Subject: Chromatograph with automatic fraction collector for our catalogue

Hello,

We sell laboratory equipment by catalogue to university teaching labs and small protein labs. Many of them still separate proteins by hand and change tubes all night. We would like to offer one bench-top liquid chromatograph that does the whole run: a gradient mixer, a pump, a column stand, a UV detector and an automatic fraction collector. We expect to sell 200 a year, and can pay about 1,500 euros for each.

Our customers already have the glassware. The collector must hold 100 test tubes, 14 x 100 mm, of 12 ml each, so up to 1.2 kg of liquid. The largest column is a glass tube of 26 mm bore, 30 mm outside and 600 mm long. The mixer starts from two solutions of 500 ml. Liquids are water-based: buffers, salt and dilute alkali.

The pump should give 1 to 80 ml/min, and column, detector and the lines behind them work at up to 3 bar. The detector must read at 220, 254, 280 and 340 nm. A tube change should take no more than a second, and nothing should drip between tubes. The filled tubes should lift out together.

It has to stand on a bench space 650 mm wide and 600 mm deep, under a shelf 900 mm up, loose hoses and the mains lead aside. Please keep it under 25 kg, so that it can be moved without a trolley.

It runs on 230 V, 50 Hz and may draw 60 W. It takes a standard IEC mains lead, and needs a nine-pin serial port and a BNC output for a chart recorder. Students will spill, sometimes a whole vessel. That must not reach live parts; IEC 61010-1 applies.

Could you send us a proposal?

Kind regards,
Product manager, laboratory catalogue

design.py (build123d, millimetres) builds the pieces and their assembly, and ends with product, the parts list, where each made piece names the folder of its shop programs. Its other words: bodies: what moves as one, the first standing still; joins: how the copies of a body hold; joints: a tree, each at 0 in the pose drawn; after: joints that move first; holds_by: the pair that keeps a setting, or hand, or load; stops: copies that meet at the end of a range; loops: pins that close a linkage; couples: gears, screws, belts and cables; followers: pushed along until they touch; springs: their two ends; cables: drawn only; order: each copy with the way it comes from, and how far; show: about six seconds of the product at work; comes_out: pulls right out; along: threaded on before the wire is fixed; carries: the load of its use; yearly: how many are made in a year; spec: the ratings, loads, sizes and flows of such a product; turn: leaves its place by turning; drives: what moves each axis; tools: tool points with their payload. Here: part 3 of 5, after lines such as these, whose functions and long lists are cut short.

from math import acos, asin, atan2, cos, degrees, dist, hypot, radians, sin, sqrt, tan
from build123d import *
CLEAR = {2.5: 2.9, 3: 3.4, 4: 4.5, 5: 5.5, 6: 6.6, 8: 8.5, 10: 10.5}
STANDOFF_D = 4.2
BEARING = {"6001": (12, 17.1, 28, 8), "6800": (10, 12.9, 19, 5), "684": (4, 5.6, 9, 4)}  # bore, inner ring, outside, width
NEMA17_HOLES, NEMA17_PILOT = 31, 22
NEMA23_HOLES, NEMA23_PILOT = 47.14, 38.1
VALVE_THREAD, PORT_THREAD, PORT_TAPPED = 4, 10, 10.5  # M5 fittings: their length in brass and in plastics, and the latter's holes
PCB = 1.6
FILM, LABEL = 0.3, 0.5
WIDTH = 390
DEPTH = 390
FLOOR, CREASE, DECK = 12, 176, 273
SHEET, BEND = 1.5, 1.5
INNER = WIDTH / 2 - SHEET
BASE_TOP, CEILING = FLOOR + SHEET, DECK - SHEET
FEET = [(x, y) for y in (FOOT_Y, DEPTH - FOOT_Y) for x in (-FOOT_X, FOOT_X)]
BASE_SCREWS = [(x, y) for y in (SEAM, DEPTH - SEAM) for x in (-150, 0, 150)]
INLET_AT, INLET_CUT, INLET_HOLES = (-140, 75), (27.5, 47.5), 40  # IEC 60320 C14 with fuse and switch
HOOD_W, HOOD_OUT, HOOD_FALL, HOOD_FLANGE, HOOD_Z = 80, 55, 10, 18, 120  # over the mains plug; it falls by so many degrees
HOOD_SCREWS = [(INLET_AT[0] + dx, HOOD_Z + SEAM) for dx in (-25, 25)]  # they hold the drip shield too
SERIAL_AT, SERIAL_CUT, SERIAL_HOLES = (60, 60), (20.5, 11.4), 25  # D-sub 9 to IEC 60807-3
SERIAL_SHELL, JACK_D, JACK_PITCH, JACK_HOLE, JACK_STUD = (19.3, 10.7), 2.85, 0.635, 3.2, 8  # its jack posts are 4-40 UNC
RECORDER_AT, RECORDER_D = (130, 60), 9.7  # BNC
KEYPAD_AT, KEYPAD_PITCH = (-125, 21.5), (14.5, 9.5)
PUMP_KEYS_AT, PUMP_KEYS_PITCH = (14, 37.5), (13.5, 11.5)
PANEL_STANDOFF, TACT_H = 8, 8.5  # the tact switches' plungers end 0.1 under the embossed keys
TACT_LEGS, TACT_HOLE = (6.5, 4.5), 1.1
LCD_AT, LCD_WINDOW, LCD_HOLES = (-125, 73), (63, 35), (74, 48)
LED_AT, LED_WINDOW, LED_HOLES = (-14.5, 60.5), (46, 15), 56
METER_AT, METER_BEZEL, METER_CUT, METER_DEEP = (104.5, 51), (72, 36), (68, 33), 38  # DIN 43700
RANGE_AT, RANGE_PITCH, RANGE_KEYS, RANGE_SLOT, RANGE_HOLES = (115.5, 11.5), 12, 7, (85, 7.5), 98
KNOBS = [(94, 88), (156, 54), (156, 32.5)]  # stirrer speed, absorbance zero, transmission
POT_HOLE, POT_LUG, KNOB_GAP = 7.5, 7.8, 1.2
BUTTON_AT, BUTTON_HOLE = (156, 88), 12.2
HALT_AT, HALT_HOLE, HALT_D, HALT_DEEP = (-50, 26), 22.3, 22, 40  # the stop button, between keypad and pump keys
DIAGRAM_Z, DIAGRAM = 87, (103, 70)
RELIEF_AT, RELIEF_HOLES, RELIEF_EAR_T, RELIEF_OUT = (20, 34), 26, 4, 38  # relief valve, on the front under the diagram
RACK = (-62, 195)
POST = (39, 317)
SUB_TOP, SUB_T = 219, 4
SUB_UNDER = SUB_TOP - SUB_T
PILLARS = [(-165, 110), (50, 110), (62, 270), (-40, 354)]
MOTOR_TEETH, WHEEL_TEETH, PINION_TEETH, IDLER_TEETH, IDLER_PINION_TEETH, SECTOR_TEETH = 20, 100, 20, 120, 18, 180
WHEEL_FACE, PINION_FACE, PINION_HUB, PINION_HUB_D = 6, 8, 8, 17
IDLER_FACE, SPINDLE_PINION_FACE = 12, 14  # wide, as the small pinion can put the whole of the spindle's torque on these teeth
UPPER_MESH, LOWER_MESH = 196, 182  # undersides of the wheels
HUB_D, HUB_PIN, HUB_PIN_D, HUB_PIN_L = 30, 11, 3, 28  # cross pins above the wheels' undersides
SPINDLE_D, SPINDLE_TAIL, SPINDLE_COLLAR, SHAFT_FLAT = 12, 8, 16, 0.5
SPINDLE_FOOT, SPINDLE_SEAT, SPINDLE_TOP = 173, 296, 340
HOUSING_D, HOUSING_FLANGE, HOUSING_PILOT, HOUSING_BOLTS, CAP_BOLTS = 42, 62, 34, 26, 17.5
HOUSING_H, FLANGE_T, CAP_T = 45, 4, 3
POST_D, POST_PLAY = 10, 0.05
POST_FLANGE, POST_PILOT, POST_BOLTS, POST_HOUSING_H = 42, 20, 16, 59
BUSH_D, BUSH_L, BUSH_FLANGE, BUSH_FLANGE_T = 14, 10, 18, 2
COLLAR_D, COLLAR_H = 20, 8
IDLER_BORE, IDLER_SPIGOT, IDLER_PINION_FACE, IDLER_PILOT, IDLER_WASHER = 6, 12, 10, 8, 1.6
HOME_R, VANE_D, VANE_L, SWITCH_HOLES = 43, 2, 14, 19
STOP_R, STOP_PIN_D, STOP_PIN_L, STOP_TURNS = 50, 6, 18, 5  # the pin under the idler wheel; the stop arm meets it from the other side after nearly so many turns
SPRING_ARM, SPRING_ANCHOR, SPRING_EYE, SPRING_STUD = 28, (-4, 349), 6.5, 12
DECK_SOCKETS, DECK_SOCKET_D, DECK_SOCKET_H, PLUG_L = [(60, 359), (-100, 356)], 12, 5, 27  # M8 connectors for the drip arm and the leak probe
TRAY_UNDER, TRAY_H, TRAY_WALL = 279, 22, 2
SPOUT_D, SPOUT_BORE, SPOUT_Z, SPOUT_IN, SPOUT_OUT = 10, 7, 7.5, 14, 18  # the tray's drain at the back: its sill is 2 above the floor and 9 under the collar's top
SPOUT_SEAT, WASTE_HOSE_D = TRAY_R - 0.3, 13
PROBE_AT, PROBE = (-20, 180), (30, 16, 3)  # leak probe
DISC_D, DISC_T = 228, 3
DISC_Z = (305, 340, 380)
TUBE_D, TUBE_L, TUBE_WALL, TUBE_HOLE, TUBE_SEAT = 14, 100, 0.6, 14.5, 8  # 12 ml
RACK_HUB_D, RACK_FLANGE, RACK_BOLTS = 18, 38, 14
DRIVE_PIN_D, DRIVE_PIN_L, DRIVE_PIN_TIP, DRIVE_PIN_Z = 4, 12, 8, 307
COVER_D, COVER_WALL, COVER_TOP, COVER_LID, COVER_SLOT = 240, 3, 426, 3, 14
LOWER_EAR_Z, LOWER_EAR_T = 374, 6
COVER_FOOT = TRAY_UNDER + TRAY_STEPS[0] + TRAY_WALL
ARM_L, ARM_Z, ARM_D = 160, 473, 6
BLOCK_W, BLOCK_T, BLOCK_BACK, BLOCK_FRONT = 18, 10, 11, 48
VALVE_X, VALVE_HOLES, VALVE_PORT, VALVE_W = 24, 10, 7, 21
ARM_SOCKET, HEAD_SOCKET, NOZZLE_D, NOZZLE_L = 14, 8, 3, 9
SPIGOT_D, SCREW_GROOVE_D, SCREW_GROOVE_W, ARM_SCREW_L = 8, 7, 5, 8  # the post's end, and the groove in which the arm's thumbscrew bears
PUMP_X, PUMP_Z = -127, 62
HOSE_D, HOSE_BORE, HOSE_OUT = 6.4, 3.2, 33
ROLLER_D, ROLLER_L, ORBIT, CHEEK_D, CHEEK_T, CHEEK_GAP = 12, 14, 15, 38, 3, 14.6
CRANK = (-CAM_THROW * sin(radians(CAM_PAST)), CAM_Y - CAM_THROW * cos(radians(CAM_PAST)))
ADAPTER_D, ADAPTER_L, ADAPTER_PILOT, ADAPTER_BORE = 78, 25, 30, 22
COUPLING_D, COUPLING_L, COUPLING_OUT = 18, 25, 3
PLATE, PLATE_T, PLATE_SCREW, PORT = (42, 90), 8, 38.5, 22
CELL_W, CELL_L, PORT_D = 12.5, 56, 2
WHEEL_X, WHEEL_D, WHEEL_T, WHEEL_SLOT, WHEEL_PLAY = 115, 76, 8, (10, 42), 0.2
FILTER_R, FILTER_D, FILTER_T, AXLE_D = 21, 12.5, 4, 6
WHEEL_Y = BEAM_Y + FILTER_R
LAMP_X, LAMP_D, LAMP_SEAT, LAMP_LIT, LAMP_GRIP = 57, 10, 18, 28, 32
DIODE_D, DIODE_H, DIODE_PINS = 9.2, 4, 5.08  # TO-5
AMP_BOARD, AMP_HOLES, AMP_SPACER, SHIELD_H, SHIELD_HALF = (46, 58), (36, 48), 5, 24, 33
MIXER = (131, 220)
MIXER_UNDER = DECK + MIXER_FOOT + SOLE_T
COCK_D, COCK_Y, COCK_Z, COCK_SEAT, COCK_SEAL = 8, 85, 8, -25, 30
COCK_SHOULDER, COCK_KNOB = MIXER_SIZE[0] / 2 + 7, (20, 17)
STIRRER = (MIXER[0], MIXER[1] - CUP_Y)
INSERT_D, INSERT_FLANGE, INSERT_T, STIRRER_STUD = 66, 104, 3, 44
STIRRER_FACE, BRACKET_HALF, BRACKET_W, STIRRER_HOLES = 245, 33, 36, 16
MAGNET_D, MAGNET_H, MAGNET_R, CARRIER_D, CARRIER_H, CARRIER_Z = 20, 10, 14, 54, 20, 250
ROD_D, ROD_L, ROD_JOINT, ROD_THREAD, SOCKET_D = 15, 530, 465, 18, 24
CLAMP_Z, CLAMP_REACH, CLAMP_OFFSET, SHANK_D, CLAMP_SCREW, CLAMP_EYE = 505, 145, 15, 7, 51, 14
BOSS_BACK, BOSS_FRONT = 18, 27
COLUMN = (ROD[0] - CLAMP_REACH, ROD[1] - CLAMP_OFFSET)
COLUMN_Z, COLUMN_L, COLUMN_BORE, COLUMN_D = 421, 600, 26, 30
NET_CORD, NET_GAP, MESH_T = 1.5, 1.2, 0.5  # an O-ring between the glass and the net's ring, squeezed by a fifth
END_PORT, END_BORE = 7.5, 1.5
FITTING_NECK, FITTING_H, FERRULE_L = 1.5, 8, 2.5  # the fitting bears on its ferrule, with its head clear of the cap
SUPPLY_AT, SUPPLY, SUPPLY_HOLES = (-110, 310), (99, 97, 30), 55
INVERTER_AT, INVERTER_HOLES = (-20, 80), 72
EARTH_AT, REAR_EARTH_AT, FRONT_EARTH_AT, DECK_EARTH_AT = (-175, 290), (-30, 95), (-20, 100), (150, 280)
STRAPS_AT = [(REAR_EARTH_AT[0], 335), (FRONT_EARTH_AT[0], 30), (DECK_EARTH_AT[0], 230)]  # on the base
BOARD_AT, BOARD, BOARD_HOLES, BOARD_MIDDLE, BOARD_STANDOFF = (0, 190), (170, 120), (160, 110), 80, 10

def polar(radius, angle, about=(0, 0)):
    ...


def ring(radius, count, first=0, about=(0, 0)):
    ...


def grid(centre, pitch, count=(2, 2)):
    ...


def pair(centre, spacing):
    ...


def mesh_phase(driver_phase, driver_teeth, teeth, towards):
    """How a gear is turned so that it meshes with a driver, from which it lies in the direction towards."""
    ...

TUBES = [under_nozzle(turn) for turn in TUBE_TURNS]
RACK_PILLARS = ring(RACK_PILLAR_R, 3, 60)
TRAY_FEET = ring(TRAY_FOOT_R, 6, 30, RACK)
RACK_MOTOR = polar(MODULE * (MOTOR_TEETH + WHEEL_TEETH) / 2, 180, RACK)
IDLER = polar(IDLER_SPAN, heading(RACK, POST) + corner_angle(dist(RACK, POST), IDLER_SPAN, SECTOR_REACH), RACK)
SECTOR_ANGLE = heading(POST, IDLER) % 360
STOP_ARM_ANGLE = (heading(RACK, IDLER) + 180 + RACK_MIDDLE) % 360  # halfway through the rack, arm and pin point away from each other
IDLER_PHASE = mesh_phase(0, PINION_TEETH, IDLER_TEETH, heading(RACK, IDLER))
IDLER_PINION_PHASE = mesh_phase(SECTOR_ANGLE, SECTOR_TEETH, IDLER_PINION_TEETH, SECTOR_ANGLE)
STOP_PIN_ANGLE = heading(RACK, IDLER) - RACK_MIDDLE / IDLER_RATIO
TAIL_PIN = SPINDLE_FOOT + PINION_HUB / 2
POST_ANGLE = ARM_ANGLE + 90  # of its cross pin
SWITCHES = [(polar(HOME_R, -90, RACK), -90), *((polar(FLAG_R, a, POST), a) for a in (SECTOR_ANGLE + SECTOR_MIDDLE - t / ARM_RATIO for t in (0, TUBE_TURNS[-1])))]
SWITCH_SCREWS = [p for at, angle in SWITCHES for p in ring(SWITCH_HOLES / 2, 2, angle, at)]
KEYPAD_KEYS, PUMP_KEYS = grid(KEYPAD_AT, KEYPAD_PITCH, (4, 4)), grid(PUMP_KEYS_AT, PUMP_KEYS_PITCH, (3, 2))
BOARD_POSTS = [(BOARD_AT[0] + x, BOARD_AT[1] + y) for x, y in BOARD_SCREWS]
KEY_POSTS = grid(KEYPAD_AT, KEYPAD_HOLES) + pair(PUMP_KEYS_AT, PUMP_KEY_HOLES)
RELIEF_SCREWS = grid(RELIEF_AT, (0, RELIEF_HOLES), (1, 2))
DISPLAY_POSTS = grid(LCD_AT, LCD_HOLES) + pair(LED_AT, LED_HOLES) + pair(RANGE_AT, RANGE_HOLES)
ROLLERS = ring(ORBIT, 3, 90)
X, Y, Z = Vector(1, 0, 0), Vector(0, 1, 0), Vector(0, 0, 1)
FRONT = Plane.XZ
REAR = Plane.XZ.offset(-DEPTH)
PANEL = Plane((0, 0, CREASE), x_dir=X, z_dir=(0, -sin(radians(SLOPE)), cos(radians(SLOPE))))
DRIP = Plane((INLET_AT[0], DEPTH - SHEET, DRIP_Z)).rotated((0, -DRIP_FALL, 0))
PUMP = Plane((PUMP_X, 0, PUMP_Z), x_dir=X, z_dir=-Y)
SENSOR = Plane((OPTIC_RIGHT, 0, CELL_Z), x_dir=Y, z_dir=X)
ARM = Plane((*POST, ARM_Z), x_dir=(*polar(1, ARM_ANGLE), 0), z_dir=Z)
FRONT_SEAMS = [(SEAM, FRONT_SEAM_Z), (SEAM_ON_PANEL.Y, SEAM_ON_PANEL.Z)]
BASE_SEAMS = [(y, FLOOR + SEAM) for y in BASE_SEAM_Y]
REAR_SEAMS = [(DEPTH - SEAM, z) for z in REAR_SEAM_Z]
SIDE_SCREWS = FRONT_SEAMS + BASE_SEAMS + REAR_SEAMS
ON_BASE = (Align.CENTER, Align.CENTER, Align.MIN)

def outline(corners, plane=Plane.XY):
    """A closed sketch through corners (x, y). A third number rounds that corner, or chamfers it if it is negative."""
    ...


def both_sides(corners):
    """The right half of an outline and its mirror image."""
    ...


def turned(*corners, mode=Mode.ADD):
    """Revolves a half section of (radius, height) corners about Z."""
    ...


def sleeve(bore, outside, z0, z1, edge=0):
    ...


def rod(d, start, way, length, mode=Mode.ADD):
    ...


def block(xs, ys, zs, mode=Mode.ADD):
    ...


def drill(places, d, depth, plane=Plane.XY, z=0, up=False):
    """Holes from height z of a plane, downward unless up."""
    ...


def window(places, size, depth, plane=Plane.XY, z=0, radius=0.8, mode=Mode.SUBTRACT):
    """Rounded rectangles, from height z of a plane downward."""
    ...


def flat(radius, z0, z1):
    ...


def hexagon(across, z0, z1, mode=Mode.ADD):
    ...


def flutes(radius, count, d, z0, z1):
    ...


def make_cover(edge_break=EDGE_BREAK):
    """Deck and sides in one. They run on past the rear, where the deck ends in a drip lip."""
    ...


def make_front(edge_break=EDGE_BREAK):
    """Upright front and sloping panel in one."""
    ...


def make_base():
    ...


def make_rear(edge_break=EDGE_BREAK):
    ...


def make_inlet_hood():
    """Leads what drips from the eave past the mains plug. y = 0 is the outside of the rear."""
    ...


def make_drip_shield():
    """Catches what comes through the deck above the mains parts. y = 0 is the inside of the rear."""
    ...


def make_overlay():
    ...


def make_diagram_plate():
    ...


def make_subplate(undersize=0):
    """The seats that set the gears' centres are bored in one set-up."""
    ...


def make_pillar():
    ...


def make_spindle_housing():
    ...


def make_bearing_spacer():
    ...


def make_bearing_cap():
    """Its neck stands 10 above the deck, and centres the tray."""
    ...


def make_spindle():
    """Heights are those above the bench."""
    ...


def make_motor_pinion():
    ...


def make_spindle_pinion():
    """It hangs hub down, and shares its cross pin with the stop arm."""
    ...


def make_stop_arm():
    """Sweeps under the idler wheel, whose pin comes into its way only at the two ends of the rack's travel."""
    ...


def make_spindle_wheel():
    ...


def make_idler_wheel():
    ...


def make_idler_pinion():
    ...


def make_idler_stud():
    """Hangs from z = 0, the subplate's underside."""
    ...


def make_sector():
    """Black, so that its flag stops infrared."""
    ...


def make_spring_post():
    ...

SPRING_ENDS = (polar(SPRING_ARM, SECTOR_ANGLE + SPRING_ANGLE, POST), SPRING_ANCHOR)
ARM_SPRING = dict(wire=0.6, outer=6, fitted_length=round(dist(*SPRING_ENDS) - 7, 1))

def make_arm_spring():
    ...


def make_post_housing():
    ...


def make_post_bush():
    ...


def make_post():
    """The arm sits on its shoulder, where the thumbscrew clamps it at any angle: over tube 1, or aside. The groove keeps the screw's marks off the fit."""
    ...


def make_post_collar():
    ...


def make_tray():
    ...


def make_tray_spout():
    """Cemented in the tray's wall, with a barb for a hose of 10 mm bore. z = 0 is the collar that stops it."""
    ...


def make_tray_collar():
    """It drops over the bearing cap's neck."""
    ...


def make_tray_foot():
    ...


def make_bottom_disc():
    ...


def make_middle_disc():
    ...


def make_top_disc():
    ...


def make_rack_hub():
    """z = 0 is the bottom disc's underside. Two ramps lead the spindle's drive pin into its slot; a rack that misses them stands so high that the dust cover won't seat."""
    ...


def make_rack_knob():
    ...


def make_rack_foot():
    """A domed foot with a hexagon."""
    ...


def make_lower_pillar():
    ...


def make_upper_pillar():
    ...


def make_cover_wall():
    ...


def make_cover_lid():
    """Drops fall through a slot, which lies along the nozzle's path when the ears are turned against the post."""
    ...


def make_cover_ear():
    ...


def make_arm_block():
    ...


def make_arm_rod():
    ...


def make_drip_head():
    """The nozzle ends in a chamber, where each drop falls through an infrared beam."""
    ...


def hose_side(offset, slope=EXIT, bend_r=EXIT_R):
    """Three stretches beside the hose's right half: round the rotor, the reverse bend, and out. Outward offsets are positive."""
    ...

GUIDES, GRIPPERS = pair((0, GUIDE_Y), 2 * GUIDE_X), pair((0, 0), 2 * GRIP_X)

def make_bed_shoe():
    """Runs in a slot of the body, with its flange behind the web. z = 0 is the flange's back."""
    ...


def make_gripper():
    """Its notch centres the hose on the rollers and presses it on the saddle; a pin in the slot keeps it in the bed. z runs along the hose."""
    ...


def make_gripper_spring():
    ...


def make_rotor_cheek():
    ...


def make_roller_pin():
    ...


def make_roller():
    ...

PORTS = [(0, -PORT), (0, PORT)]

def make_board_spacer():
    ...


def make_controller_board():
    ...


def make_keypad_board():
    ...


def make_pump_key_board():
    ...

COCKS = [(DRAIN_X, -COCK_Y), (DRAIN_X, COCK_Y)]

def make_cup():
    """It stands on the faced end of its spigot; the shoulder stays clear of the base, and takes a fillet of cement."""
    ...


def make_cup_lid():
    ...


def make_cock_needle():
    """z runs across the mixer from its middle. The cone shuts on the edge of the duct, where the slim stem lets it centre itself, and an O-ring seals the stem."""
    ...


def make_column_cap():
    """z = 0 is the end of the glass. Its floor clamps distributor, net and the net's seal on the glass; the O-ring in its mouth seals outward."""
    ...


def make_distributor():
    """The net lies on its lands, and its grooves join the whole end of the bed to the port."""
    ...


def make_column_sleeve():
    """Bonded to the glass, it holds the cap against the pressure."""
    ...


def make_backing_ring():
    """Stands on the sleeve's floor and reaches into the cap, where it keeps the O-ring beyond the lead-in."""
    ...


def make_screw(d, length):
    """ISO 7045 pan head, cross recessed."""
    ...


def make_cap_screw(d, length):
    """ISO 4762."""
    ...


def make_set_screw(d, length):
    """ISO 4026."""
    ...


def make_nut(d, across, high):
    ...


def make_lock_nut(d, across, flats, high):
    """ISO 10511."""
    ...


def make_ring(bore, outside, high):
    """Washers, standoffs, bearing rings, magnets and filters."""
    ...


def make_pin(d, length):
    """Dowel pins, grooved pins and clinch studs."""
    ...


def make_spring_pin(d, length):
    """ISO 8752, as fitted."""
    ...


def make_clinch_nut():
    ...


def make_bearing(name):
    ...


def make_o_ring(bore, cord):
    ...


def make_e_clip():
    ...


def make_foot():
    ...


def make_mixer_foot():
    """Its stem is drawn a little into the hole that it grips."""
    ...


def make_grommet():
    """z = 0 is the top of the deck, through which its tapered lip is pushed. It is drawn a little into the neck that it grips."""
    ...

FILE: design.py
def make_deck_socket():
    """A sealed M8 socket that goes through the deck from below; z = 0 is the top of the deck."""
    with BuildPart() as part:
        sleeve(0, DECK_SOCKET_D, -SHEET - 12, DECK_SOCKET_H, 0.4)
        hexagon(15, -SHEET - 3, -SHEET)
        drill([(0, 0)], 8, 7, z=DECK_SOCKET_H)
    return part.part


def make_deck_plug():
    with BuildPart() as part:
        turned((0, -6), (4, -6, -0.4), (4, 0), (5, 0), (5, 8), (4.5, 8), (4.5, PLUG_L - 8), (2.8, PLUG_L), (0, PLUG_L))
    return part.part


def make_leak_probe():
    """It stands on its electrodes."""
    with BuildPart() as part:
        window([(0, 0)], PROBE[:2], PROBE[2] - 0.5, z=PROBE[2], radius=3, mode=Mode.ADD)
        window(pair((0, 0), PROBE[0] / 2), (3, PROBE[1] - 4), 0.5, z=0.5, radius=1, mode=Mode.ADD)
    return part.part


def motor_shaft(d, length, flat_length):
    with BuildPart() as part:
        turned((0, -20), (d / 2, -20), (d / 2, length, -0.3), (0, length))
        if flat_length:
            flat(d / 2, length - flat_length, length)
    return part.part


def make_rack_motor():  # NEMA 17
    with BuildPart() as part:
        window([(0, 0)], (42.3, 42.3), 40, radius=-4, mode=Mode.ADD)
        sleeve(0, NEMA17_PILOT, 0, 2)
        block((-8, 8), (21, 27), (-39, -30))
        drill([(0, 0)], 5.2, 22.2, z=2)
        drill(grid((0, 0), (NEMA17_HOLES, NEMA17_HOLES)), 3, 4.5)
    return part.part, motor_shaft(5, 24, 18)


def make_pump_motor():  # NEMA 23
    with BuildPart() as part:
        window([(0, 0)], (56.4, 56.4), 56, radius=4, mode=Mode.ADD)
        window(grid((0, 0), (60, 60)), (22, 22), 51, z=-5, radius=4.5)
        sleeve(0, NEMA23_PILOT, 0, 1.6)
        block((-8, 8), (28, 34), (-55, -45))
        drill([(0, 0)], 8.2, 21.8, z=1.6)
        drill(grid((0, 0), (NEMA23_HOLES, NEMA23_HOLES)), 5, 5)
    return part.part, motor_shaft(8, 20.6, 15)


def make_stirrer_motor():
    with BuildPart() as part:
        sleeve(0, 27.7, -38, 0, 1)
        sleeve(0, 10, 0, 2.5)
        window(pair((0, 0), 20), (3, 0.6), 4, z=-38, radius=0, mode=Mode.ADD)
        drill([(0, 0)], 2.5, 22.7, z=2.5)
        drill(pair((0, 0), STIRRER_HOLES), 2.5, 4)
    return part.part, motor_shaft(2.3, 16, 0)


def make_slot_switch():
    with BuildPart() as part:
        block((-12.5, 12.5), (-3.2, 3.2), (0, 3))
        window(pair((0, 0), 7.6), (4.4, 6.4), 8, z=11, radius=0, mode=Mode.ADD)
        drill(pair((0, 0), SWITCH_HOLES), 3.3, 3, up=True)
    return part.part


def make_tube():
    r = TUBE_D / 2
    with BuildPart() as part:
        turned((0, 0), (r, 0, r), (r, TUBE_L), (r - TUBE_WALL, TUBE_L), (r - TUBE_WALL, TUBE_WALL, r - TUBE_WALL), (0, TUBE_WALL))
    return part.part


def make_stop_valve():
    """Brass body with an M5 port at each side, coil, and the nut that holds the coil."""
    half = VALVE_W / 2
    with BuildPart() as body:
        window([(0, 0)], (VALVE_W, VALVE_W), 16, z=16, radius=1.5, mode=Mode.ADD)
        sleeve(0, 8, 16, 44)
        drill([(0, VALVE_PORT)], 2, VALVE_W, Plane.XZ, half)
        drill([(0, VALVE_PORT)], 5, 5.5, Plane.XZ, half)
        drill([(0, VALVE_PORT)], 5, 5.5, Plane.XZ, -half, up=True)
        drill(pair((0, 0), VALVE_HOLES), 3, 6, up=True)
    with BuildPart() as winding:
        window([(0, 0)], (26, 22), 24, z=40, radius=2.5, mode=Mode.ADD)
        block((-7, 7), (11, 14), (24, 39))
        rod(7, (0, 14, 33), Y, 6)
        drill([(0, 0)], 8, 24, z=40)
    with BuildPart() as nut:
        hexagon(12, 40, 43.5)
        drill([(0, 0)], 8, 4, z=44)
    return body.part, winding.part, nut.part


def make_hose_barb(thread, bore):
    """M5, for a hose of that bore."""
    with BuildPart() as part:
        turned((0, -thread), (2.5, -thread), (2.5, 6), (bore / 2, 6), (bore / 2, 11), (0.62 * bore, 11), (0.45 * bore, 15), (0, 15))
        hexagon(8, 0, 6)
        drill([(0, 0)], 0.6 * bore, 15 + thread, z=15)
    return part.part


def make_cell_fitting():
    with BuildPart() as part:
        turned((0, -PORT_THREAD), (2.5, -PORT_THREAD), (2.5, 0), (3, 0), (3, 9), (2.2, 12), (0, 12))
        hexagon(10.5, 0, 7)
        drill([(0, 0)], PORT_D, 12 + PORT_THREAD, z=12)
    return part.part

def make_column_fitting():
    with BuildPart() as part:
        turned((0.75, -END_PORT), (2.3, -END_PORT), (2.3, FERRULE_L - END_PORT), (3, FERRULE_L - END_PORT), (3, FITTING_NECK), (6, FITTING_NECK, 0.5), (6, FITTING_H, 1), (1, FITTING_H), (1, 3), (0.75, 3))
    return part.part


def make_thumb_screw(d, length, head, high):
    with BuildPart() as part:
        turned((0, -length), (d / 2, -length, -0.5), (d / 2, 0), (head / 2, 0), (head / 2, high, 0.8), (0, high))
        flutes(head / 2 + 0.15, round(1.4 * head), 1.2, 0, high)
    return part.part


def make_diode():
    """A 3 mm infrared diode or phototransistor."""
    with BuildPart() as part:
        turned((0, 0), (1.9, 0), (1.9, 1), (1.48, 1), (1.48, 5.2, 1.4), (0, 5.2))
    return part.part


def make_pump_hose():
    wrap, bend, end = hose_side(0)
    at = lambda side, p: (side * p[0], p[1], HOSE_OUT)
    bench = HOSE_D / 2 - PUMP_Z
    tails = {-1: [(-105, bench + 2, 100), (-70, bench, 195)], 1: [(95, -42, 70), (122, bench + 1, 150)]}
    with BuildPart() as part:
        with BuildLine() as path:
            ThreePointArc(at(-1, bend[0]), at(1, wrap[0]), at(1, bend[0]))
            for side, tail in tails.items():
                ThreePointArc(*(at(side, p) for p in bend))
                out = Line(at(side, bend[-1]), at(side, end))
                Bezier(out @ 1, out @ 1 + (out % 1) * 36, *tail)
        line = path.wires()[0]
        with BuildSketch(Plane(line @ 0, z_dir=line % 0)):
            Circle(HOSE_D / 2)
            Circle(HOSE_BORE / 2, mode=Mode.SUBTRACT)
        sweep(path=line)
    return part.part


def make_flow_cell():
    """Quartz, with both ports in the face at z = 0."""
    with BuildPart() as part:
        block((-CELL_W / 2, CELL_W / 2), (-CELL_L / 2, CELL_L / 2), (-CELL_W, 0))
        drill(PORTS, PORT_D, CELL_W / 2)
        block((-2, 2), (-PORT - 1, PORT + 1), (-CELL_W / 2 - 0.3, -CELL_W / 2 + 0.3), Mode.SUBTRACT)
    return part.part


def make_lamp():
    with BuildPart() as part:
        turned((0, -LAMP_LIT), (3.25, -LAMP_LIT, 3), (3.25, 0), (LAMP_D / 2 - 0.1, 0), (LAMP_D / 2 - 0.1, LAMP_GRIP, 1), (0, LAMP_GRIP))
    return part.part


def make_photodiode():  # TO-5
    with BuildPart() as part:
        sleeve(0, DIODE_D, -DIODE_H, 0)
        for s in (-1, 1):
            rod(0.5, (0, s * DIODE_PINS / 2, 0), Z, AMP_SPACER + PCB + 1)
    return part.part


def make_tact_switch():
    """z = 0 is the top of its board."""
    with BuildPart() as part:
        window([(0, 0)], (6.2, 6), 3.5, z=3.5, radius=0, mode=Mode.ADD)
        turned((0, 3.5), (1.75, 3.5), (1.6, TACT_H, -0.2), (0, TACT_H))
        window(grid((0, 0), TACT_LEGS), (0.4, 0.7), PCB + 3, z=2, radius=0, mode=Mode.ADD)
    return part.part


def display(face, board, posts):
    """A module on standoffs, with its glass in the panel's window."""
    with BuildPart() as part:
        window([(0, 0)], board, PCB, z=-PANEL_STANDOFF, mode=Mode.ADD)
        window([(0, 0)], (face[0] - 0.6, face[1] - 0.6), PANEL_STANDOFF, mode=Mode.ADD)
        window([(0, 0)], (16, 6), 7, z=-PANEL_STANDOFF - PCB, radius=0, mode=Mode.ADD)
        drill(posts, 3.2, PCB, z=-PANEL_STANDOFF)
    return part.part


def make_lcd():
    return display(LCD_WINDOW, (80, 55), grid((0, 0), LCD_HOLES))


def make_pump_display():
    return display(LED_WINDOW, (63, 20), pair((0, 0), LED_HOLES))


def make_meter():
    """Case with a sprung catch at each side, and its window."""
    half, glass = METER_CUT[0] / 2, (62, 29)
    with BuildPart() as case:
        window([(0, 0)], METER_BEZEL, 3.5, z=3.5, radius=1, mode=Mode.ADD)
        chamfer(case.edges().group_by(Axis.Z)[-1], 0.8)
        window([(0, 0)], (METER_CUT[0] - 6, METER_CUT[1] - 0.4), METER_DEEP, mode=Mode.ADD)
        window([(0, 0)], (glass[0] - 2, glass[1] - 2), 1, z=3.5)
        window([(0, 0)], glass, 1.5, z=2.5)
        for s in (1, -1):
            under = -FILM - SHEET
            catch = [(half - 3, -22), (half - 0.3, -22), (half - 0.3, -9), (half + 0.6, under - 0.6), (half + 0.6, under), (half - 0.2, under), (half - 0.2, -0.5), (half - 1.4, -0.5), (half - 1.4, -19), (half - 3, -19)]
            extrude(outline([(s * x, z) for x, z in catch], Plane.XZ), amount=5, both=True)
    with BuildPart() as pane:
        window([(0, 0)], glass, 1.5, z=2.5, mode=Mode.ADD)
    return case.part, pane.part


def make_range_switch():
    """The frame of the interlocked bank, and one of its keys."""
    with BuildPart() as frame:
        window([(0, 0)], (RANGE_HOLES + 8, 12), 1.2, z=-PANEL_STANDOFF, mode=Mode.ADD)
        window([(0, 0)], (RANGE_KEYS * RANGE_PITCH, 10), 26, z=-PANEL_STANDOFF, mode=Mode.ADD)
        drill(pair((0, 0), RANGE_HOLES), 3.2, 1.2, z=-PANEL_STANDOFF)
    with BuildPart() as key:
        window([(0, 0)], (RANGE_PITCH - 0.6, RANGE_SLOT[1] - 1), PANEL_STANDOFF + 5, z=5, mode=Mode.ADD)
        fillet(key.edges().group_by(Axis.Z)[-1], 0.6)
    return frame.part, key.part


def make_potentiometer():
    """Case with an M7 bush and a lug against turning, and its 6 mm D-shaft. z = 0 is the inside of the panel."""
    with BuildPart() as case:
        sleeve(0, 16.5, -9, 0, 0.5)
        sleeve(0, 7, 0, 6)
        block((POT_LUG - 1.5, POT_LUG + 0.6), (-1.2, 1.2), (-2, 0))
        rod(2.4, (POT_LUG, 0, -1), Z, 1 + SHEET - 0.2)
        block((-12, -7), (-6.5, 6.5), (-4, -2.5))
        drill([(0, 0)], 6.1, 11.1, z=6)
    with BuildPart() as shaft:
        sleeve(0, 6, -5, 15)
        block((-3, 3), (1.5, 3), (7, 15), Mode.SUBTRACT)
    return case.part, shaft.part


def d_socket(z0, z1):
    rod(6, (0, 0, z0), Z, z1 - z0, Mode.SUBTRACT)
    block((-3, 3), (1.5, 3), (z1 - 7, z1))


def make_panel_knob():
    with BuildPart() as part:
        turned((6.4, 0), (8, 0), (8, 3.5, 0.8), (5.9, 5), (5.3, 15, 1), (0, 15), (0, 3.6), (4, 3.6), (6.4, 2.4))
        flutes(6.1, 16, 1.4, 5.2, 15)
        d_socket(0, 12.5)
    return part.part


def make_cock_knob():
    d, high = COCK_KNOB
    with BuildPart() as part:
        turned((0, 0), (d / 2, 0), (d / 2, 3), (d / 2 - 1, high, 1.5), (0, high))
        flutes(d / 2 + 1.2, 10, 5, 3, high)
        d_socket(0, 12)
    return part.part


def make_push_button():
    """A latching 12 mm switch and its cap."""
    with BuildPart() as case:
        turned((0, -22), (5, -22), (5, -10), (6, -10), (6, 0), (7, 0), (6.6, 4, 0.6), (5.1, 4), (5.1, 1), (0, 1))
    with BuildPart() as cap:
        turned((0, 1), (5, 1), (5, 9, 1.5), (0, 9))
    return case.part, cap.part


def make_stop_button():
    """A latching 22 mm switch and its mushroom head."""
    r = HALT_D / 2
    with BuildPart() as case:
        turned((0, -HALT_DEEP), (r - 2, -HALT_DEEP), (r - 2, -15), (r, -15), (r, 0), (14.5, 0), (13.5, 7, 0.6), (0, 7))
    with BuildPart() as head:
        turned((0, 7), (7, 7), (7, 13), (15, 13), (15, 20, 3), (0, 20))
    return case.part, head.part


def make_relief_valve():
    """The line runs through it from side to side, and what it lets off leaves in front. z = 0 is the front wall."""
    with BuildPart() as part:
        window([(0, 0)], (16, RELIEF_HOLES + 7), RELIEF_EAR_T, z=RELIEF_EAR_T, radius=3, mode=Mode.ADD)
        window([(0, 0)], (30, 19), 24, z=24, radius=2, mode=Mode.ADD)
        for s in (1, -1):
            rod(3.4, (s * 14, 0, 14), X * s, 15)
        rod(3.4, (0, 0, 23), Z, RELIEF_OUT - 23)
        rod(2, (-29, 0, 14), X, 58, Mode.SUBTRACT)
        rod(2, (0, 0, RELIEF_OUT), -Z, RELIEF_OUT - 18, Mode.SUBTRACT)  # down to the closed seat
        drill(grid((0, 0), (0, RELIEF_HOLES), (1, 2)), CLEAR[3], RELIEF_EAR_T, up=True)
    return part.part


def make_inlet():
    """z = 0 is the outside of the rear wall."""
    with BuildPart() as part:
        window([(0, 0)], (48, 56), 3, z=3, radius=6, mode=Mode.ADD)
        window([(0, 0)], (INLET_CUT[0] - 0.5, INLET_CUT[1] - 0.5), 22, radius=1, mode=Mode.ADD)
        window([(0, 17)], (19, 10), 3, z=6, mode=Mode.ADD)
        window([(0, 5)], (22, 7), 0.6, z=3)
        window([(0, -11)], (24, 17), 17, z=3, radius=-3)
        window([(-7, -12), (7, -12), (0, -8)], (2, 4), 13, z=-1, radius=0, mode=Mode.ADD)
        window(grid((0, 0), (9, 0), (3, 1)), (4.8, 0.8), 8, z=-22, radius=0, mode=Mode.ADD)
        drill(pair((0, 0), INLET_HOLES), CLEAR[3], 3, up=True)
    return part.part


def make_serial_socket():
    with BuildPart() as part:
        window([(0, 0)], (31, 12.5), 1, z=1, radius=1, mode=Mode.ADD)
        extrude(outline(both_sides([(7.3, -4, 2), (8.4, 4, 2)])), amount=7, dir=Z)
        window([(0, 0)], SERIAL_SHELL, 8, radius=2, mode=Mode.ADD)
        drill(grid((0, 1.4), (2.77, 0), (5, 1)) + grid((0, -1.4), (2.77, 0), (4, 1)), 1.1, 5, z=7)
        drill(pair((0, 0), SERIAL_HOLES), JACK_HOLE, 1, up=True)
    return part.part


def make_jack_post():
    with BuildPart() as part:
        hexagon(4.75, 0, 5)
        sleeve(0, JACK_D, -JACK_STUD, 0)
        drill([(0, 0)], JACK_D, 4, z=5)
    return part.part


def make_recorder_socket():
    with BuildPart() as part:
        turned((0, -14), (1, -14), (1, -9), (4.75, -9), (4.75, 0), (6.4, 0), (6.4, 2), (4.8, 2), (4.8, 13), (4.1, 13), (4.1, 5), (0, 5))
    return part.part


def make_supply():
    w, d, h = SUPPLY
    with BuildPart() as part:
        Box(w, d, h, align=ON_BASE)
        block((-w / 2 + 4, w / 2 - 4), (d / 2 - 15, d / 2), (16, h), Mode.SUBTRACT)
        window(grid((0, -8), (8, 32), (10, 2)), (3, 26), 1, z=h, radius=1.5)
        drill(pair((0, 0), SUPPLY_HOLES), 3, 4.5, up=True)
    return part.part


def make_inverter():
    with BuildPart() as part:
        window([(0, 0)], (60, 30), 22, z=22, radius=2, mode=Mode.ADD)
        window([(0, 0)], (INVERTER_HOLES + 10, 14), 2, z=2, radius=4, mode=Mode.ADD)
        drill(pair((0, 0), INVERTER_HOLES), CLEAR[3], 2, up=True)
    return part.part


def make_earth_lug():
    with BuildPart() as part:
        sleeve(4.3, 8, 0, 0.8)
        block((-1.6, 1.6), (3, 12), (0, 0.8))
        rod(3.2, (0, 7, 1.6), Y, 6)
    return part.part


def make_stir_bar():
    with BuildPart() as part:
        turned((0, -15), (3.5, -15, 3.4), (3.5, 15, 3.4), (0, 15))
    return part.part


def make_boss_head():
    """One bore takes the upright rod and the other the clamp's shank. Its screws lie along y."""
    with BuildPart() as part:
        rod(25, (0, -BOSS_FRONT, 0), Y, BOSS_FRONT + BOSS_BACK)
        fillet(part.edges().filter_by(GeomType.CIRCLE), 4)
        drill([(0, 0)], ROD_D + 0.1, 30, z=15)
        drill([(-CLAMP_OFFSET, 0)], SHANK_D + 0.1, 30, Plane.YZ, 15)
        drill([(0, 0)], 6, BOSS_FRONT - CLAMP_OFFSET, Plane.XZ, BOSS_FRONT)
        drill([(0, 0)], 6, BOSS_BACK, Plane.XZ, -BOSS_BACK, up=True)
    return part.part


def make_boss_screw():
    """z = 0 is its tip."""
    with BuildPart() as part:
        turned((0, 0), (3, 0, -0.5), (3, 20), (6, 20), (7, 26), (11, 26, 1), (11, 35, 1), (8.5, 35), (8, 34), (0, 34))
        flutes(11.3, 24, 1.6, 26, 35)
    return part.part


PRONG = [(29, 7), (0, 20.5), (-16, 13)]
PRONG_GAP = 11.5


def prong(d, plane=Plane.XY, mode=Mode.ADD):
    """A bent wire that lies round the column, or the sleeve on it."""
    with BuildLine(mode=Mode.PRIVATE) as line:
        FilletPolyline(PRONG[0], (PRONG[0][0] - 4, PRONG[0][1]), *PRONG[1:], radius=6)
    path = plane.location * line.wires()[0]
    with BuildSketch(Plane(path @ 0, z_dir=path % 0), mode=Mode.PRIVATE) as section:
        Circle(d / 2)
    sweep(section.sketch, path, mode=mode)


def make_clamp():
    """A three-prong clamp about the column's axis: shank with the single prong, the forked jaw, its wing nut, and one prong's sleeve."""
    pivot, screw, (root, spread) = 65, CLAMP_SCREW, PRONG[0]
    with BuildPart() as shank:
        rod(SHANK_D, (87, 0, 0), X, 147)
        rod(10, (pivot + 7, 0, 0), X, 15)
        extrude(outline([(root + 8, spread - 2.5), (pivot - 8, spread - 2.5, 2), (pivot - 3, 0), (pivot + 7, -4), (pivot + 7, 4), (pivot - 5, spread + 2.5, 4), (root + 8, spread + 2.5)]), amount=4.5, both=True)
        rod(4.5, (root, spread, 0), X, 9)
        prong(4.5)
        rod(CLAMP_EYE, (screw, spread - 2.5, 0), Y, 5)
        rod(4, (screw, spread, 0), -Y, 26)
        for s in (1, -1):
            rod(5, (pivot + 2, 0, s * 4.5), Z * s, 1)  # the pivot's rivet
    with BuildPart() as jaw:
        extrude(outline([(root + 11, -spread - 2.5), (pivot - 5, -spread - 2.5, 4), (pivot + 7, -4), (pivot - 3, 0), (pivot - 8, 2.5 - spread, 2), (root + 11, 2.5 - spread)]), amount=4.5, both=True)
        with BuildLine() as fork:
            ThreePointArc((root, -spread, PRONG_GAP), (root + PRONG_GAP, -spread, 0), (root, -spread, -PRONG_GAP))
        with BuildSketch(Plane(fork.line @ 0, z_dir=fork.line % 0)):
            Circle(2.25)
        sweep()
        for z in (PRONG_GAP, -PRONG_GAP):
            prong(4.5, Plane((0, 0, z), x_dir=X, z_dir=-Z))
        rod(CLAMP_EYE, (screw, 2.5 - spread, 0), -Y, 5)
        drill([(screw, 0)], 4.1, 20, Plane.XZ, 20)
        add(shank.part, mode=Mode.SUBTRACT)
    with BuildPart() as nut:
        turned((0, 0), (6, 0), (5.5, 15, 1.5), (0, 15))
        extrude(outline(both_sides([(4, 2), (13, 7, 2), (13, 14, 2)]), Plane.XZ), amount=2.5, both=True)
        drill([(0, 0)], 4, 12, up=True)
    with BuildPart() as cover:
        prong(7.5)
        prong(4.5, mode=Mode.SUBTRACT)
        with Locations(Plane((*PRONG[-1], 0), z_dir=Vector(*PRONG[-1]) - Vector(*PRONG[-2]))):
            Cone(3.75, 1.5, 3.5, align=ON_BASE)
    return shank.part, jaw.part, nut.part, cover.part


# ---- Placing

def on(plane, place, z=0, turn=0, over=False):
    """At height z over a place on a plane, turned about its own axis; over turns it upside down."""
    return plane.location * Pos(*place, z) * Rot(0, 0, turn) * Rot(180 if over else 0, 0, 0)


def at(place, z, turn=0, over=False):
    return on(Plane.XY, place, z, turn, over)


def along(point, way):
    return Plane(point, z_dir=way).location


def at_sides(places, x, way):
    """Left and right, x from the middle, facing outward (1) or inward (-1)."""
    return [along((s * x, y, z), X * s * way) for s in (-1, 1) for y, z in places]


def grub(place, reach, z=0):
    """A set screw on the +X side of a placed hub, its top so far from the axis."""
    return place * along((reach, 0, z), X)


ORIGIN = (0, 0)
MOTOR_PINION_AT = at(RACK_MOTOR, UPPER_MESH - 1, mesh_phase(0, WHEEL_TEETH, MOTOR_TEETH, 180))
SPINDLE_WHEEL_AT = at(RACK, UPPER_MESH)
SPINDLE_PINION_AT = at(RACK, SPINDLE_FOOT + PINION_HUB + SPINDLE_PINION_FACE, over=True)
SECTOR_AT, POST_AT = at(POST, UPPER_MESH, SECTOR_ANGLE), at(POST, UPPER_MESH, POST_ANGLE)
POST_COLLAR_AT = at(POST, SUB_TOP + POST_HOUSING_H + BUSH_FLANGE_T, 90)
BEARING_Z = (SUB_TOP, SUB_TOP + HOUSING_H - BEARING["6001"][3])
MOTOR_FACE = -SHEET - ADAPTER_L
COUPLING_AT = on(PUMP, ORIGIN, COUPLING_OUT)
ROLLER_BEARINGS = [on(PUMP, p, z) for p in ROLLERS for z in (HOSE_OUT - ROLLER_L / 2, HOSE_OUT + ROLLER_L / 2 - BEARING["684"][3])]
LEVER_AT = on(PUMP, CRANK, HOSE_OUT) * Rot(0, 90, 0)
GRIPPER_AT = [on(PUMP, p, HOSE_OUT) * Rot(0, 90, 0) for p in GRIPPERS]
SPOUT_AT = along((RACK[0], RACK[1] + SPOUT_SEAT, TRAY_UNDER + SPOUT_Z), Y)
HEAD_AT = ARM.location * Pos(ARM_L, 0, 0)
VALVE_AT = ARM.location * Pos(VALVE_X, 0, BLOCK_T / 2)
WHEEL_AT = on(SENSOR, (WHEEL_Y, 0), WHEEL_PLAY)
MIXER_AT = at(MIXER, MIXER_UNDER)
COCK_AT = [MIXER_AT * Plane((0, y, COCK_Z), x_dir=Y, z_dir=X).location for _, y in COCKS]
CARRIER_AT = at(STIRRER, CARRIER_Z)
CLAMP_AT = at(COLUMN, CLAMP_Z)
COLUMN_ENDS = [at(COLUMN, COLUMN_Z + COLUMN_L / 2), at(COLUMN, COLUMN_Z - COLUMN_L / 2, over=True)]
EARTH_POINTS = [*(at(p, BASE_TOP) for p in [EARTH_AT] + STRAPS_AT), on(REAR, REAR_EARTH_AT, SHEET), on(FRONT, FRONT_EARTH_AT, -SHEET, over=True), at(DECK_EARTH_AT, CEILING, over=True)]
OUTSIDE = Plane(REAR.origin, x_dir=X, z_dir=Y)
BEHIND = lambda place: (place[0], -place[1])
SPRING_Z = UPPER_MESH + WHEEL_FACE + SPRING_EYE
SPRING_WAY = (Vector(*SPRING_ENDS[1]) - Vector(*SPRING_ENDS[0])).normalized()
SPRING_FROM = Vector(*SPRING_ENDS[0], SPRING_Z) + SPRING_WAY * (dist(*SPRING_ENDS) - ARM_SPRING["fitted_length"]) / 2

if __name__ == "__main__":
    screw = {size: make_screw(*size) for size in ((2.5, 5), (3, 5), (3, 6), (3, 8), (3, 10), (3, 12), (3, 14), (3, 16), (3, 20), (3, 25), (4, 8), (4, 10), (4, 12), (4, 16))}
    set_screw = {size: make_set_screw(*size) for size in ((3, 3), (3, 5), (3, 6), (4, 5), (4, 8))}
    nut3, nut4, lock_nut, clinch_nut = make_nut(3, 5.5, 2.4), make_nut(4, 7, 3.2), make_lock_nut(4, 7, 3.2, 5), make_clinch_nut()
    standoff = {length: make_ring(3, STANDOFF_D, length) for length in (PANEL_STANDOFF, BOARD_STANDOFF)}
    stud3, stud4, dowel = make_pin(3, 10), make_pin(4, 12), make_spring_pin(3, 12)
    spindle_bearing, pump_bearing, roller_bearing = (make_bearing(name) for name in BEARING)
    rack_motor, pump_motor, stirrer_motor = make_rack_motor(), make_pump_motor(), make_stirrer_motor()
    stop_button = make_stop_button()
    valve, meter, range_switch, potentiometer, button, clamp = make_stop_valve(), make_meter(), make_range_switch(), make_potentiometer(), make_push_button(), make_clamp()
    foot, pillar, slot_switch, post_bush, spring_post, tray_foot = make_foot(), make_pillar(), make_slot_switch(), make_post_bush(), make_spring_post(), make_tray_foot()
    rack_foot, lower_pillar, upper_pillar, tube, barb, diode = make_rack_foot(), make_lower_pillar(), make_upper_pillar(), make_tube(), make_hose_barb(VALVE_THREAD, 2), make_diode()
    cheek, roller_pin, roller, head_screw, pump_screw = make_rotor_cheek(), make_roller_pin(), make_roller(), make_cap_screw(4, 20), make_thumb_screw(4, 70, 9.5, 10)
    cell_fitting, cell_seal, uv_filter, spacer = make_cell_fitting(), make_o_ring(3, 1.5), make_ring(0, FILTER_D, FILTER_T), make_board_spacer()
    panel_knob, pot_nut, tact_switch, magnet = make_panel_knob(), make_nut(7, 10, 2), make_tact_switch(), make_ring(0, MAGNET_D, MAGNET_H)
    cup, cup_lid, cock_needle, cock_knob, cock_seal, mixer_foot = make_cup(), make_cup_lid(), make_cock_needle(), make_cock_knob(), make_o_ring(5.5, 1.5), make_mixer_foot()
    column_cap, column_sleeve, column_seal, column_fitting, mesh = make_column_cap(), make_column_sleeve(), make_o_ring(29.5, 3), make_column_fitting(), make_ring(COLUMN_BORE - 1, COLUMN_D, MESH_T)
    backing_ring, net_seal = make_backing_ring(), make_o_ring(COLUMN_D - 2 * NET_CORD, NET_CORD)
    boss_screw, earth_washer, earth_lug = make_boss_screw(), make_ring(4.3, 8, 0.5), make_earth_lug()
    jack_post, jack_nut, grommet, socket_nut = make_jack_post(), make_nut(JACK_D, 4.75, 1.6), make_grommet(), make_nut(DECK_SOCKET_D, 15, 3)
    wheel_pin, bed_shoe, gripper, gripper_spring, distributor = make_spring_pin(HUB_PIN_D, HUB_PIN_L), make_bed_shoe(), make_gripper(), make_gripper_spring(), make_distributor()

    assembly = Compound(children=[
        Location() * make_base(),  # Base-1
        Location() * make_front(),  # Front-1
        Location() * make_rear(),  # Rear-1
        Location() * make_cover(),  # Cover-1
        *[place * clinch_nut for place in at_sides(BASE_SEAMS, INNER - SHEET, -1) + [at(p, BASE_TOP) for p in FEET]],  # Base nut
        *[place * clinch_nut for place in at_sides(FRONT_SEAMS, INNER - SHEET, -1) + [at(p, BASE_TOP + SHEET) for p in BASE_SCREWS[:3]]],  # Front nut
        *[place * clinch_nut for place in at_sides(REAR_SEAMS, INNER - SHEET, -1) + [at(p, BASE_TOP + SHEET) for p in BASE_SCREWS[3:]]],  # Rear nut
        *[place * screw[4, 8] for place in at_sides(SIDE_SCREWS, WIDTH / 2, 1)],  # Cover screw
        *[at(p, FLOOR, over=True) * screw[4, 8] for p in BASE_SCREWS],  # Base screw
        *[at(p, FLOOR) * foot for p in FEET],  # Foot
        *[at(p, FLOOR / 2, over=True) * screw[4, 12] for p in FEET],  # Foot screw
        on(FRONT, (0, DIAGRAM_Z)) * make_diagram_plate(),  # Diagram plate-1
        on(FRONT, RELIEF_AT) * make_relief_valve(),  # Relief valve-1
        *[on(FRONT, p, RELIEF_EAR_T) * screw[3, 10] for p in RELIEF_SCREWS],  # Relief screw
        *[on(FRONT, p, -SHEET, over=True) * nut3 for p in RELIEF_SCREWS],  # Relief nut

        at(SUPPLY_AT, BASE_TOP) * make_supply(),  # Power supply-1
        *[at(p, FLOOR, over=True) * screw[3, 5] for p in pair(SUPPLY_AT, SUPPLY_HOLES)],  # Supply screw
        at(INVERTER_AT, BASE_TOP) * make_inverter(),  # Lamp inverter-1
        *[at(p, FLOOR) * stud3 for p in pair(INVERTER_AT, INVERTER_HOLES)],  # Inverter stud
        *[at(p, BASE_TOP + 2) * nut3 for p in pair(INVERTER_AT, INVERTER_HOLES)],  # Inverter nut
        *[place * Pos(0, 0, -SHEET) * stud4 for place in EARTH_POINTS],  # Earth stud
        *[place * earth_lug for place in EARTH_POINTS],  # Earth lug
        *[place * Pos(0, 0, 0.8) * earth_washer for place in EARTH_POINTS],  # Earth washer
        *[place * Pos(0, 0, 1.3) * nut4 for place in EARTH_POINTS],  # Earth nut
        *[at(p, FLOOR) * standoff[BOARD_STANDOFF] for p in BOARD_POSTS],  # Board standoff
        at(BOARD_AT, FLOOR + BOARD_STANDOFF) * make_controller_board(),  # Controller board-1
        *[at(p, FLOOR + BOARD_STANDOFF + PCB) * screw[3, 6] for p in BOARD_POSTS],  # Board screw
        on(OUTSIDE, BEHIND(INLET_AT), turn=180) * make_inlet(),  # Mains inlet-1
        *[on(OUTSIDE, BEHIND(p), 3) * screw[3, 10] for p in pair(INLET_AT, INLET_HOLES)],  # Inlet screw
        on(OUTSIDE, BEHIND(SERIAL_AT), turn=180) * make_serial_socket(),  # Serial socket-1
        *[on(OUTSIDE, BEHIND(p), 1) * jack_post for p in pair(SERIAL_AT, SERIAL_HOLES)],  # Jack post
        *[on(REAR, p, SHEET, 30) * jack_nut for p in pair(SERIAL_AT, SERIAL_HOLES)],  # Jack nut
        *[on(REAR, p, SHEET) * nut3 for p in pair(INLET_AT, INLET_HOLES)],  # Socket nut
        on(OUTSIDE, BEHIND(RECORDER_AT)) * make_recorder_socket(),  # Recorder socket-1
        on(REAR, RECORDER_AT, SHEET) * make_nut(9.5, 13, 2.4),  # Recorder nut-1
        Pos(INLET_AT[0], DEPTH, HOOD_Z) * make_inlet_hood(),  # Inlet hood-1
        DRIP.location * make_drip_shield(),  # Drip shield-1
        *[on(OUTSIDE, BEHIND(p), SHEET) * screw[3, 10] for p in HOOD_SCREWS],  # Hood screw
        *[on(REAR, p, 2 * SHEET) * nut3 for p in HOOD_SCREWS],  # Hood nut

        PANEL.location * make_overlay(),  # Overlay-1
        *[on(PANEL, p, over=True) * standoff[PANEL_STANDOFF] for p in KEY_POSTS],  # Key standoff
        *[on(PANEL, p, over=True) * standoff[PANEL_STANDOFF] for p in DISPLAY_POSTS],  # Display standoff
        on(PANEL, KEYPAD_AT, -PANEL_STANDOFF - PCB) * make_keypad_board(),  # Keypad board-1
        on(PANEL, PUMP_KEYS_AT, -PANEL_STANDOFF - PCB) * make_pump_key_board(),  # Pump key board-1
        *[on(PANEL, p, -PANEL_STANDOFF) * tact_switch for p in KEYPAD_KEYS + PUMP_KEYS],  # Tact switch
        *[on(PANEL, p, -PANEL_STANDOFF - PCB, over=True) * screw[3, 6] for p in KEY_POSTS],  # Key board screw
        on(PANEL, LCD_AT) * make_lcd(),  # LCD-1
        on(PANEL, LED_AT) * make_pump_display(),  # Pump display-1
        *[on(PANEL, p, -PANEL_STANDOFF - PCB, over=True) * screw[3, 6] for p in DISPLAY_POSTS[:6]],  # Display screw
        on(PANEL, METER_AT, FILM) * meter[0],  # Panel meter-1
        on(PANEL, METER_AT, FILM) * meter[1],  # Meter window-1
        on(PANEL, RANGE_AT) * range_switch[0],  # Range switch-1
        *[on(PANEL, p) * range_switch[1] for p in grid(RANGE_AT, (RANGE_PITCH, 0), (RANGE_KEYS, 1))],  # Range key
        *[on(PANEL, p, -PANEL_STANDOFF - 1.2, over=True) * screw[3, 6] for p in DISPLAY_POSTS[6:]],  # Range screw
        *[on(PANEL, p, -SHEET) * potentiometer[0] for p in KNOBS],  # Potentiometer
        *[on(PANEL, p, -SHEET) * potentiometer[1] for p in KNOBS],  # Potentiometer shaft
        *[on(PANEL, p, FILM) * pot_nut for p in KNOBS],  # Potentiometer nut
        *[on(PANEL, p, KNOB_GAP) * panel_knob for p in KNOBS],  # Panel knob
        on(PANEL, BUTTON_AT, FILM) * button[0],  # Stirrer switch-1
        on(PANEL, BUTTON_AT, FILM) * button[1],  # Stirrer button-1
        on(PANEL, BUTTON_AT, -SHEET, over=True) * make_nut(12, 14, 2),  # Switch nut-1
        on(PANEL, HALT_AT, FILM) * stop_button[0],  # Stop switch-1
        on(PANEL, HALT_AT, FILM) * stop_button[1],  # Stop button-1
        on(PANEL, HALT_AT, -SHEET, over=True) * make_nut(HALT_D, 27, 3),  # Stop nut-1

        *[at(p, DECK, over=True) * stud4 for p in PILLARS + pair(STIRRER, 2 * STIRRER_STUD)],  # Deck stud
        *[at(p, DECK) * grommet for p in (RACK, POST)],  # Grommet
        at(DECK_SOCKETS[0], DECK) * make_deck_socket(),  # Arm socket-1
        at(DECK_SOCKETS[1], DECK) * make_deck_socket(),  # Probe socket-1
        *[at(p, DECK) * socket_nut for p in DECK_SOCKETS],  # Deck socket nut
        at(DECK_SOCKETS[0], DECK + DECK_SOCKET_H) * make_deck_plug(),  # Arm plug-1
        at(DECK_SOCKETS[1], DECK + DECK_SOCKET_H) * make_deck_plug(),  # Probe plug-1
        *[at(p, SUB_TOP) * pillar for p in PILLARS],  # Pillar
        at(ORIGIN, SUB_TOP) * make_subplate(),  # Subplate-1
        *[at(p, SUB_UNDER, over=True) * screw[4, 10] for p in PILLARS],  # Subplate screw
        at(RACK, SUB_TOP) * make_spindle_housing(),  # Spindle housing-1
        *[at(p, SUB_TOP + FLANGE_T) * screw[4, 8] for p in ring(HOUSING_BOLTS, 4, 45, RACK) + ring(POST_BOLTS, 3, 90, POST)],  # Housing screw
        *[at(RACK, z) * spindle_bearing[0] for z in BEARING_Z],  # Spindle bearing inner

        *[at(RACK, z) * spindle_bearing[1] for z in BEARING_Z],  # Spindle bearing outer
        at(RACK, SUB_TOP + BEARING["6001"][3]) * make_bearing_spacer(),  # Bearing spacer-1
        at(RACK, SUB_TOP + HOUSING_H) * make_bearing_cap(),  # Bearing cap-1
        *[at(p, SUB_TOP + HOUSING_H + CAP_T) * screw[3, 8] for p in ring(CAP_BOLTS, 3, 0, RACK)],  # Cap screw
        at(RACK, 0) * make_spindle(),  # Spindle-1
        along((RACK[0] + DRIVE_PIN_TIP, RACK[1], DRIVE_PIN_Z), -X) * make_pin(DRIVE_PIN_D, DRIVE_PIN_L),  # Drive pin-1
        SPINDLE_WHEEL_AT * make_spindle_wheel(),  # Spindle wheel-1
        *[hub * along((-HUB_PIN_L / 2, 0, 0), X) * wheel_pin for hub in (SPINDLE_WHEEL_AT * Pos(0, 0, HUB_PIN), POST_AT * Pos(0, 0, HUB_PIN), at(RACK, TAIL_PIN, STOP_ARM_ANGLE + 90))],  # Wheel pin
        at(polar(HOME_R, -90, RACK), UPPER_MESH) * make_spring_pin(VANE_D, VANE_L),  # Vane-1
        SPINDLE_PINION_AT * make_spindle_pinion(),  # Spindle pinion-1
        at(RACK, SPINDLE_FOOT, STOP_ARM_ANGLE) * make_stop_arm(),  # Stop arm-1
        at(RACK_MOTOR, SUB_TOP, over=True) * rack_motor[0],  # Rack motor-1
        MOTOR_PINION_AT * at(ORIGIN, SUB_TOP - UPPER_MESH + 1, over=True) * rack_motor[1],  # Rack motor shaft-1
        *[at(p, SUB_UNDER, over=True) * screw[3, 8] for p in grid(RACK_MOTOR, (NEMA17_HOLES, NEMA17_HOLES))],  # Rack motor screw
        MOTOR_PINION_AT * make_motor_pinion(),  # Motor pinion-1
        grub(MOTOR_PINION_AT, 2.5 - SHAFT_FLAT + 5, PINION_FACE + PINION_HUB / 2) * set_screw[4, 5],  # Hub set screw-1
        at(IDLER, SUB_UNDER) * make_idler_stud(),  # Idler stud-1
        at(IDLER, SUB_TOP) * make_ring(6.4, 12, IDLER_WASHER),  # Idler washer-1
        at(IDLER, SUB_TOP + IDLER_WASHER) * make_lock_nut(6, 10, 5.2, 7),  # Idler nut-1
        at(IDLER, LOWER_MESH, IDLER_PHASE) * make_idler_wheel(),  # Idler wheel-1
        at(IDLER, LOWER_MESH + IDLER_FACE, IDLER_PINION_PHASE) * make_idler_pinion(),  # Idler pinion-1
        at(polar(STOP_R, STOP_PIN_ANGLE, IDLER), LOWER_MESH + IDLER_FACE - STOP_PIN_L) * make_pin(STOP_PIN_D, STOP_PIN_L),  # Stop pin-1
        at(IDLER, LOWER_MESH - 0.73) * make_e_clip(),  # Idler clip-1
        at(POST, SUB_TOP) * make_post_housing(),  # Post housing-1
        *[place * post_bush for place in (at(POST, SUB_UNDER, over=True), at(POST, SUB_TOP + POST_HOUSING_H))],  # Post bush
        POST_AT * make_post(),  # Post-1
        POST_COLLAR_AT * make_post_collar(),  # Post collar-1
        grub(POST_COLLAR_AT, (POST_D - POST_PLAY) / 2 + 5, COLLAR_H / 2) * set_screw[4, 5],  # Hub set screw-2
        SECTOR_AT * make_sector(),  # Sector-1
        *[place * spring_post for place in (at(SPRING_ENDS[0], UPPER_MESH + WHEEL_FACE), at(SPRING_ANCHOR, SUB_UNDER, over=True))],  # Spring post
        *[place * lock_nut for place in (at(SPRING_ENDS[0], UPPER_MESH, over=True), at(SPRING_ANCHOR, SUB_TOP))],  # Anchor nut
        along(SPRING_FROM, SPRING_WAY) * make_arm_spring(),  # Arm spring-1
        *[at(p, SUB_UNDER, angle, over=True) * slot_switch for p, angle in SWITCHES],  # Slot switch
        *[at(p, SUB_UNDER - 3, over=True) * screw[3, 6] for p in SWITCH_SCREWS],  # Switch screw

        at(RACK, TRAY_UNDER) * make_tray(),  # Tray-1
        at(RACK, TRAY_UNDER + TRAY_WALL) * make_tray_collar(),  # Tray collar-1
        SPOUT_AT * make_tray_spout(),  # Tray spout-1
        *[at(p, DECK) * tray_foot for p in TRAY_FEET],  # Tray foot
        at(PROBE_AT, TRAY_UNDER + TRAY_WALL) * make_leak_probe(),  # Leak probe-1
        at(RACK, DISC_Z[0]) * make_rack_hub(),  # Rack hub-1
        at(RACK, DISC_Z[0]) * make_bottom_disc(),  # Bottom disc-1
        at(RACK, DISC_Z[1]) * make_middle_disc(),  # Middle disc-1
        at(RACK, DISC_Z[2]) * make_top_disc(),  # Top disc-1
        *[at(p, DISC_Z[0] + DISC_T) * screw[3, 6] for p in ring(RACK_BOLTS, 3, 60, RACK)],  # Hub screw
        *[at(RACK, DISC_Z[0]) * Pos(*p) * rack_foot for p in RACK_PILLARS],  # Rack foot
        *[at(RACK, DISC_Z[0] + DISC_T) * Pos(*p) * lower_pillar for p in RACK_PILLARS],  # Lower pillar
        *[at(RACK, DISC_Z[1] + DISC_T) * Pos(*p) * upper_pillar for p in RACK_PILLARS],  # Upper pillar
        *[at(RACK, DISC_Z[2] + DISC_T) * Pos(*p) * screw[4, 10] for p in RACK_PILLARS],  # Rack screw
        at(RACK, DISC_Z[2] + DISC_T) * make_rack_knob(),  # Rack knob-1
        *[at(RACK, DISC_Z[0] + DISC_T + (sqrt(TUBE_D**2 - TUBE_SEAT**2) - TUBE_D) / 2) * Pos(*p) * tube for p in TUBES],  # Test tube
        at(RACK, COVER_FOOT) * make_cover_wall(),  # Dust cover wall-1
        at(RACK, COVER_TOP) * make_cover_lid(),  # Dust cover lid-1
        at(RACK, LOWER_EAR_Z) * make_cover_ear(),  # Dust cover ear-1

        ARM.location * make_arm_block(),  # Arm block-1
        ARM.location * along((0, SCREW_GROOVE_D / 2 + ARM_SCREW_L, 0), Y) * make_thumb_screw(4, ARM_SCREW_L, 9.5, 6),  # Arm thumbscrew-1
        ARM.location * along((BLOCK_FRONT - ARM_SOCKET, 0, 0), X) * make_arm_rod(),  # Arm rod-1
        ARM.location * along((BLOCK_FRONT - ARM_SOCKET / 2, (ARM_D - 0.05) / 2 + 6, 0), Y) * set_screw[3, 6],  # Arm set screw-1
        HEAD_AT * make_drip_head(),  # Drip head-1
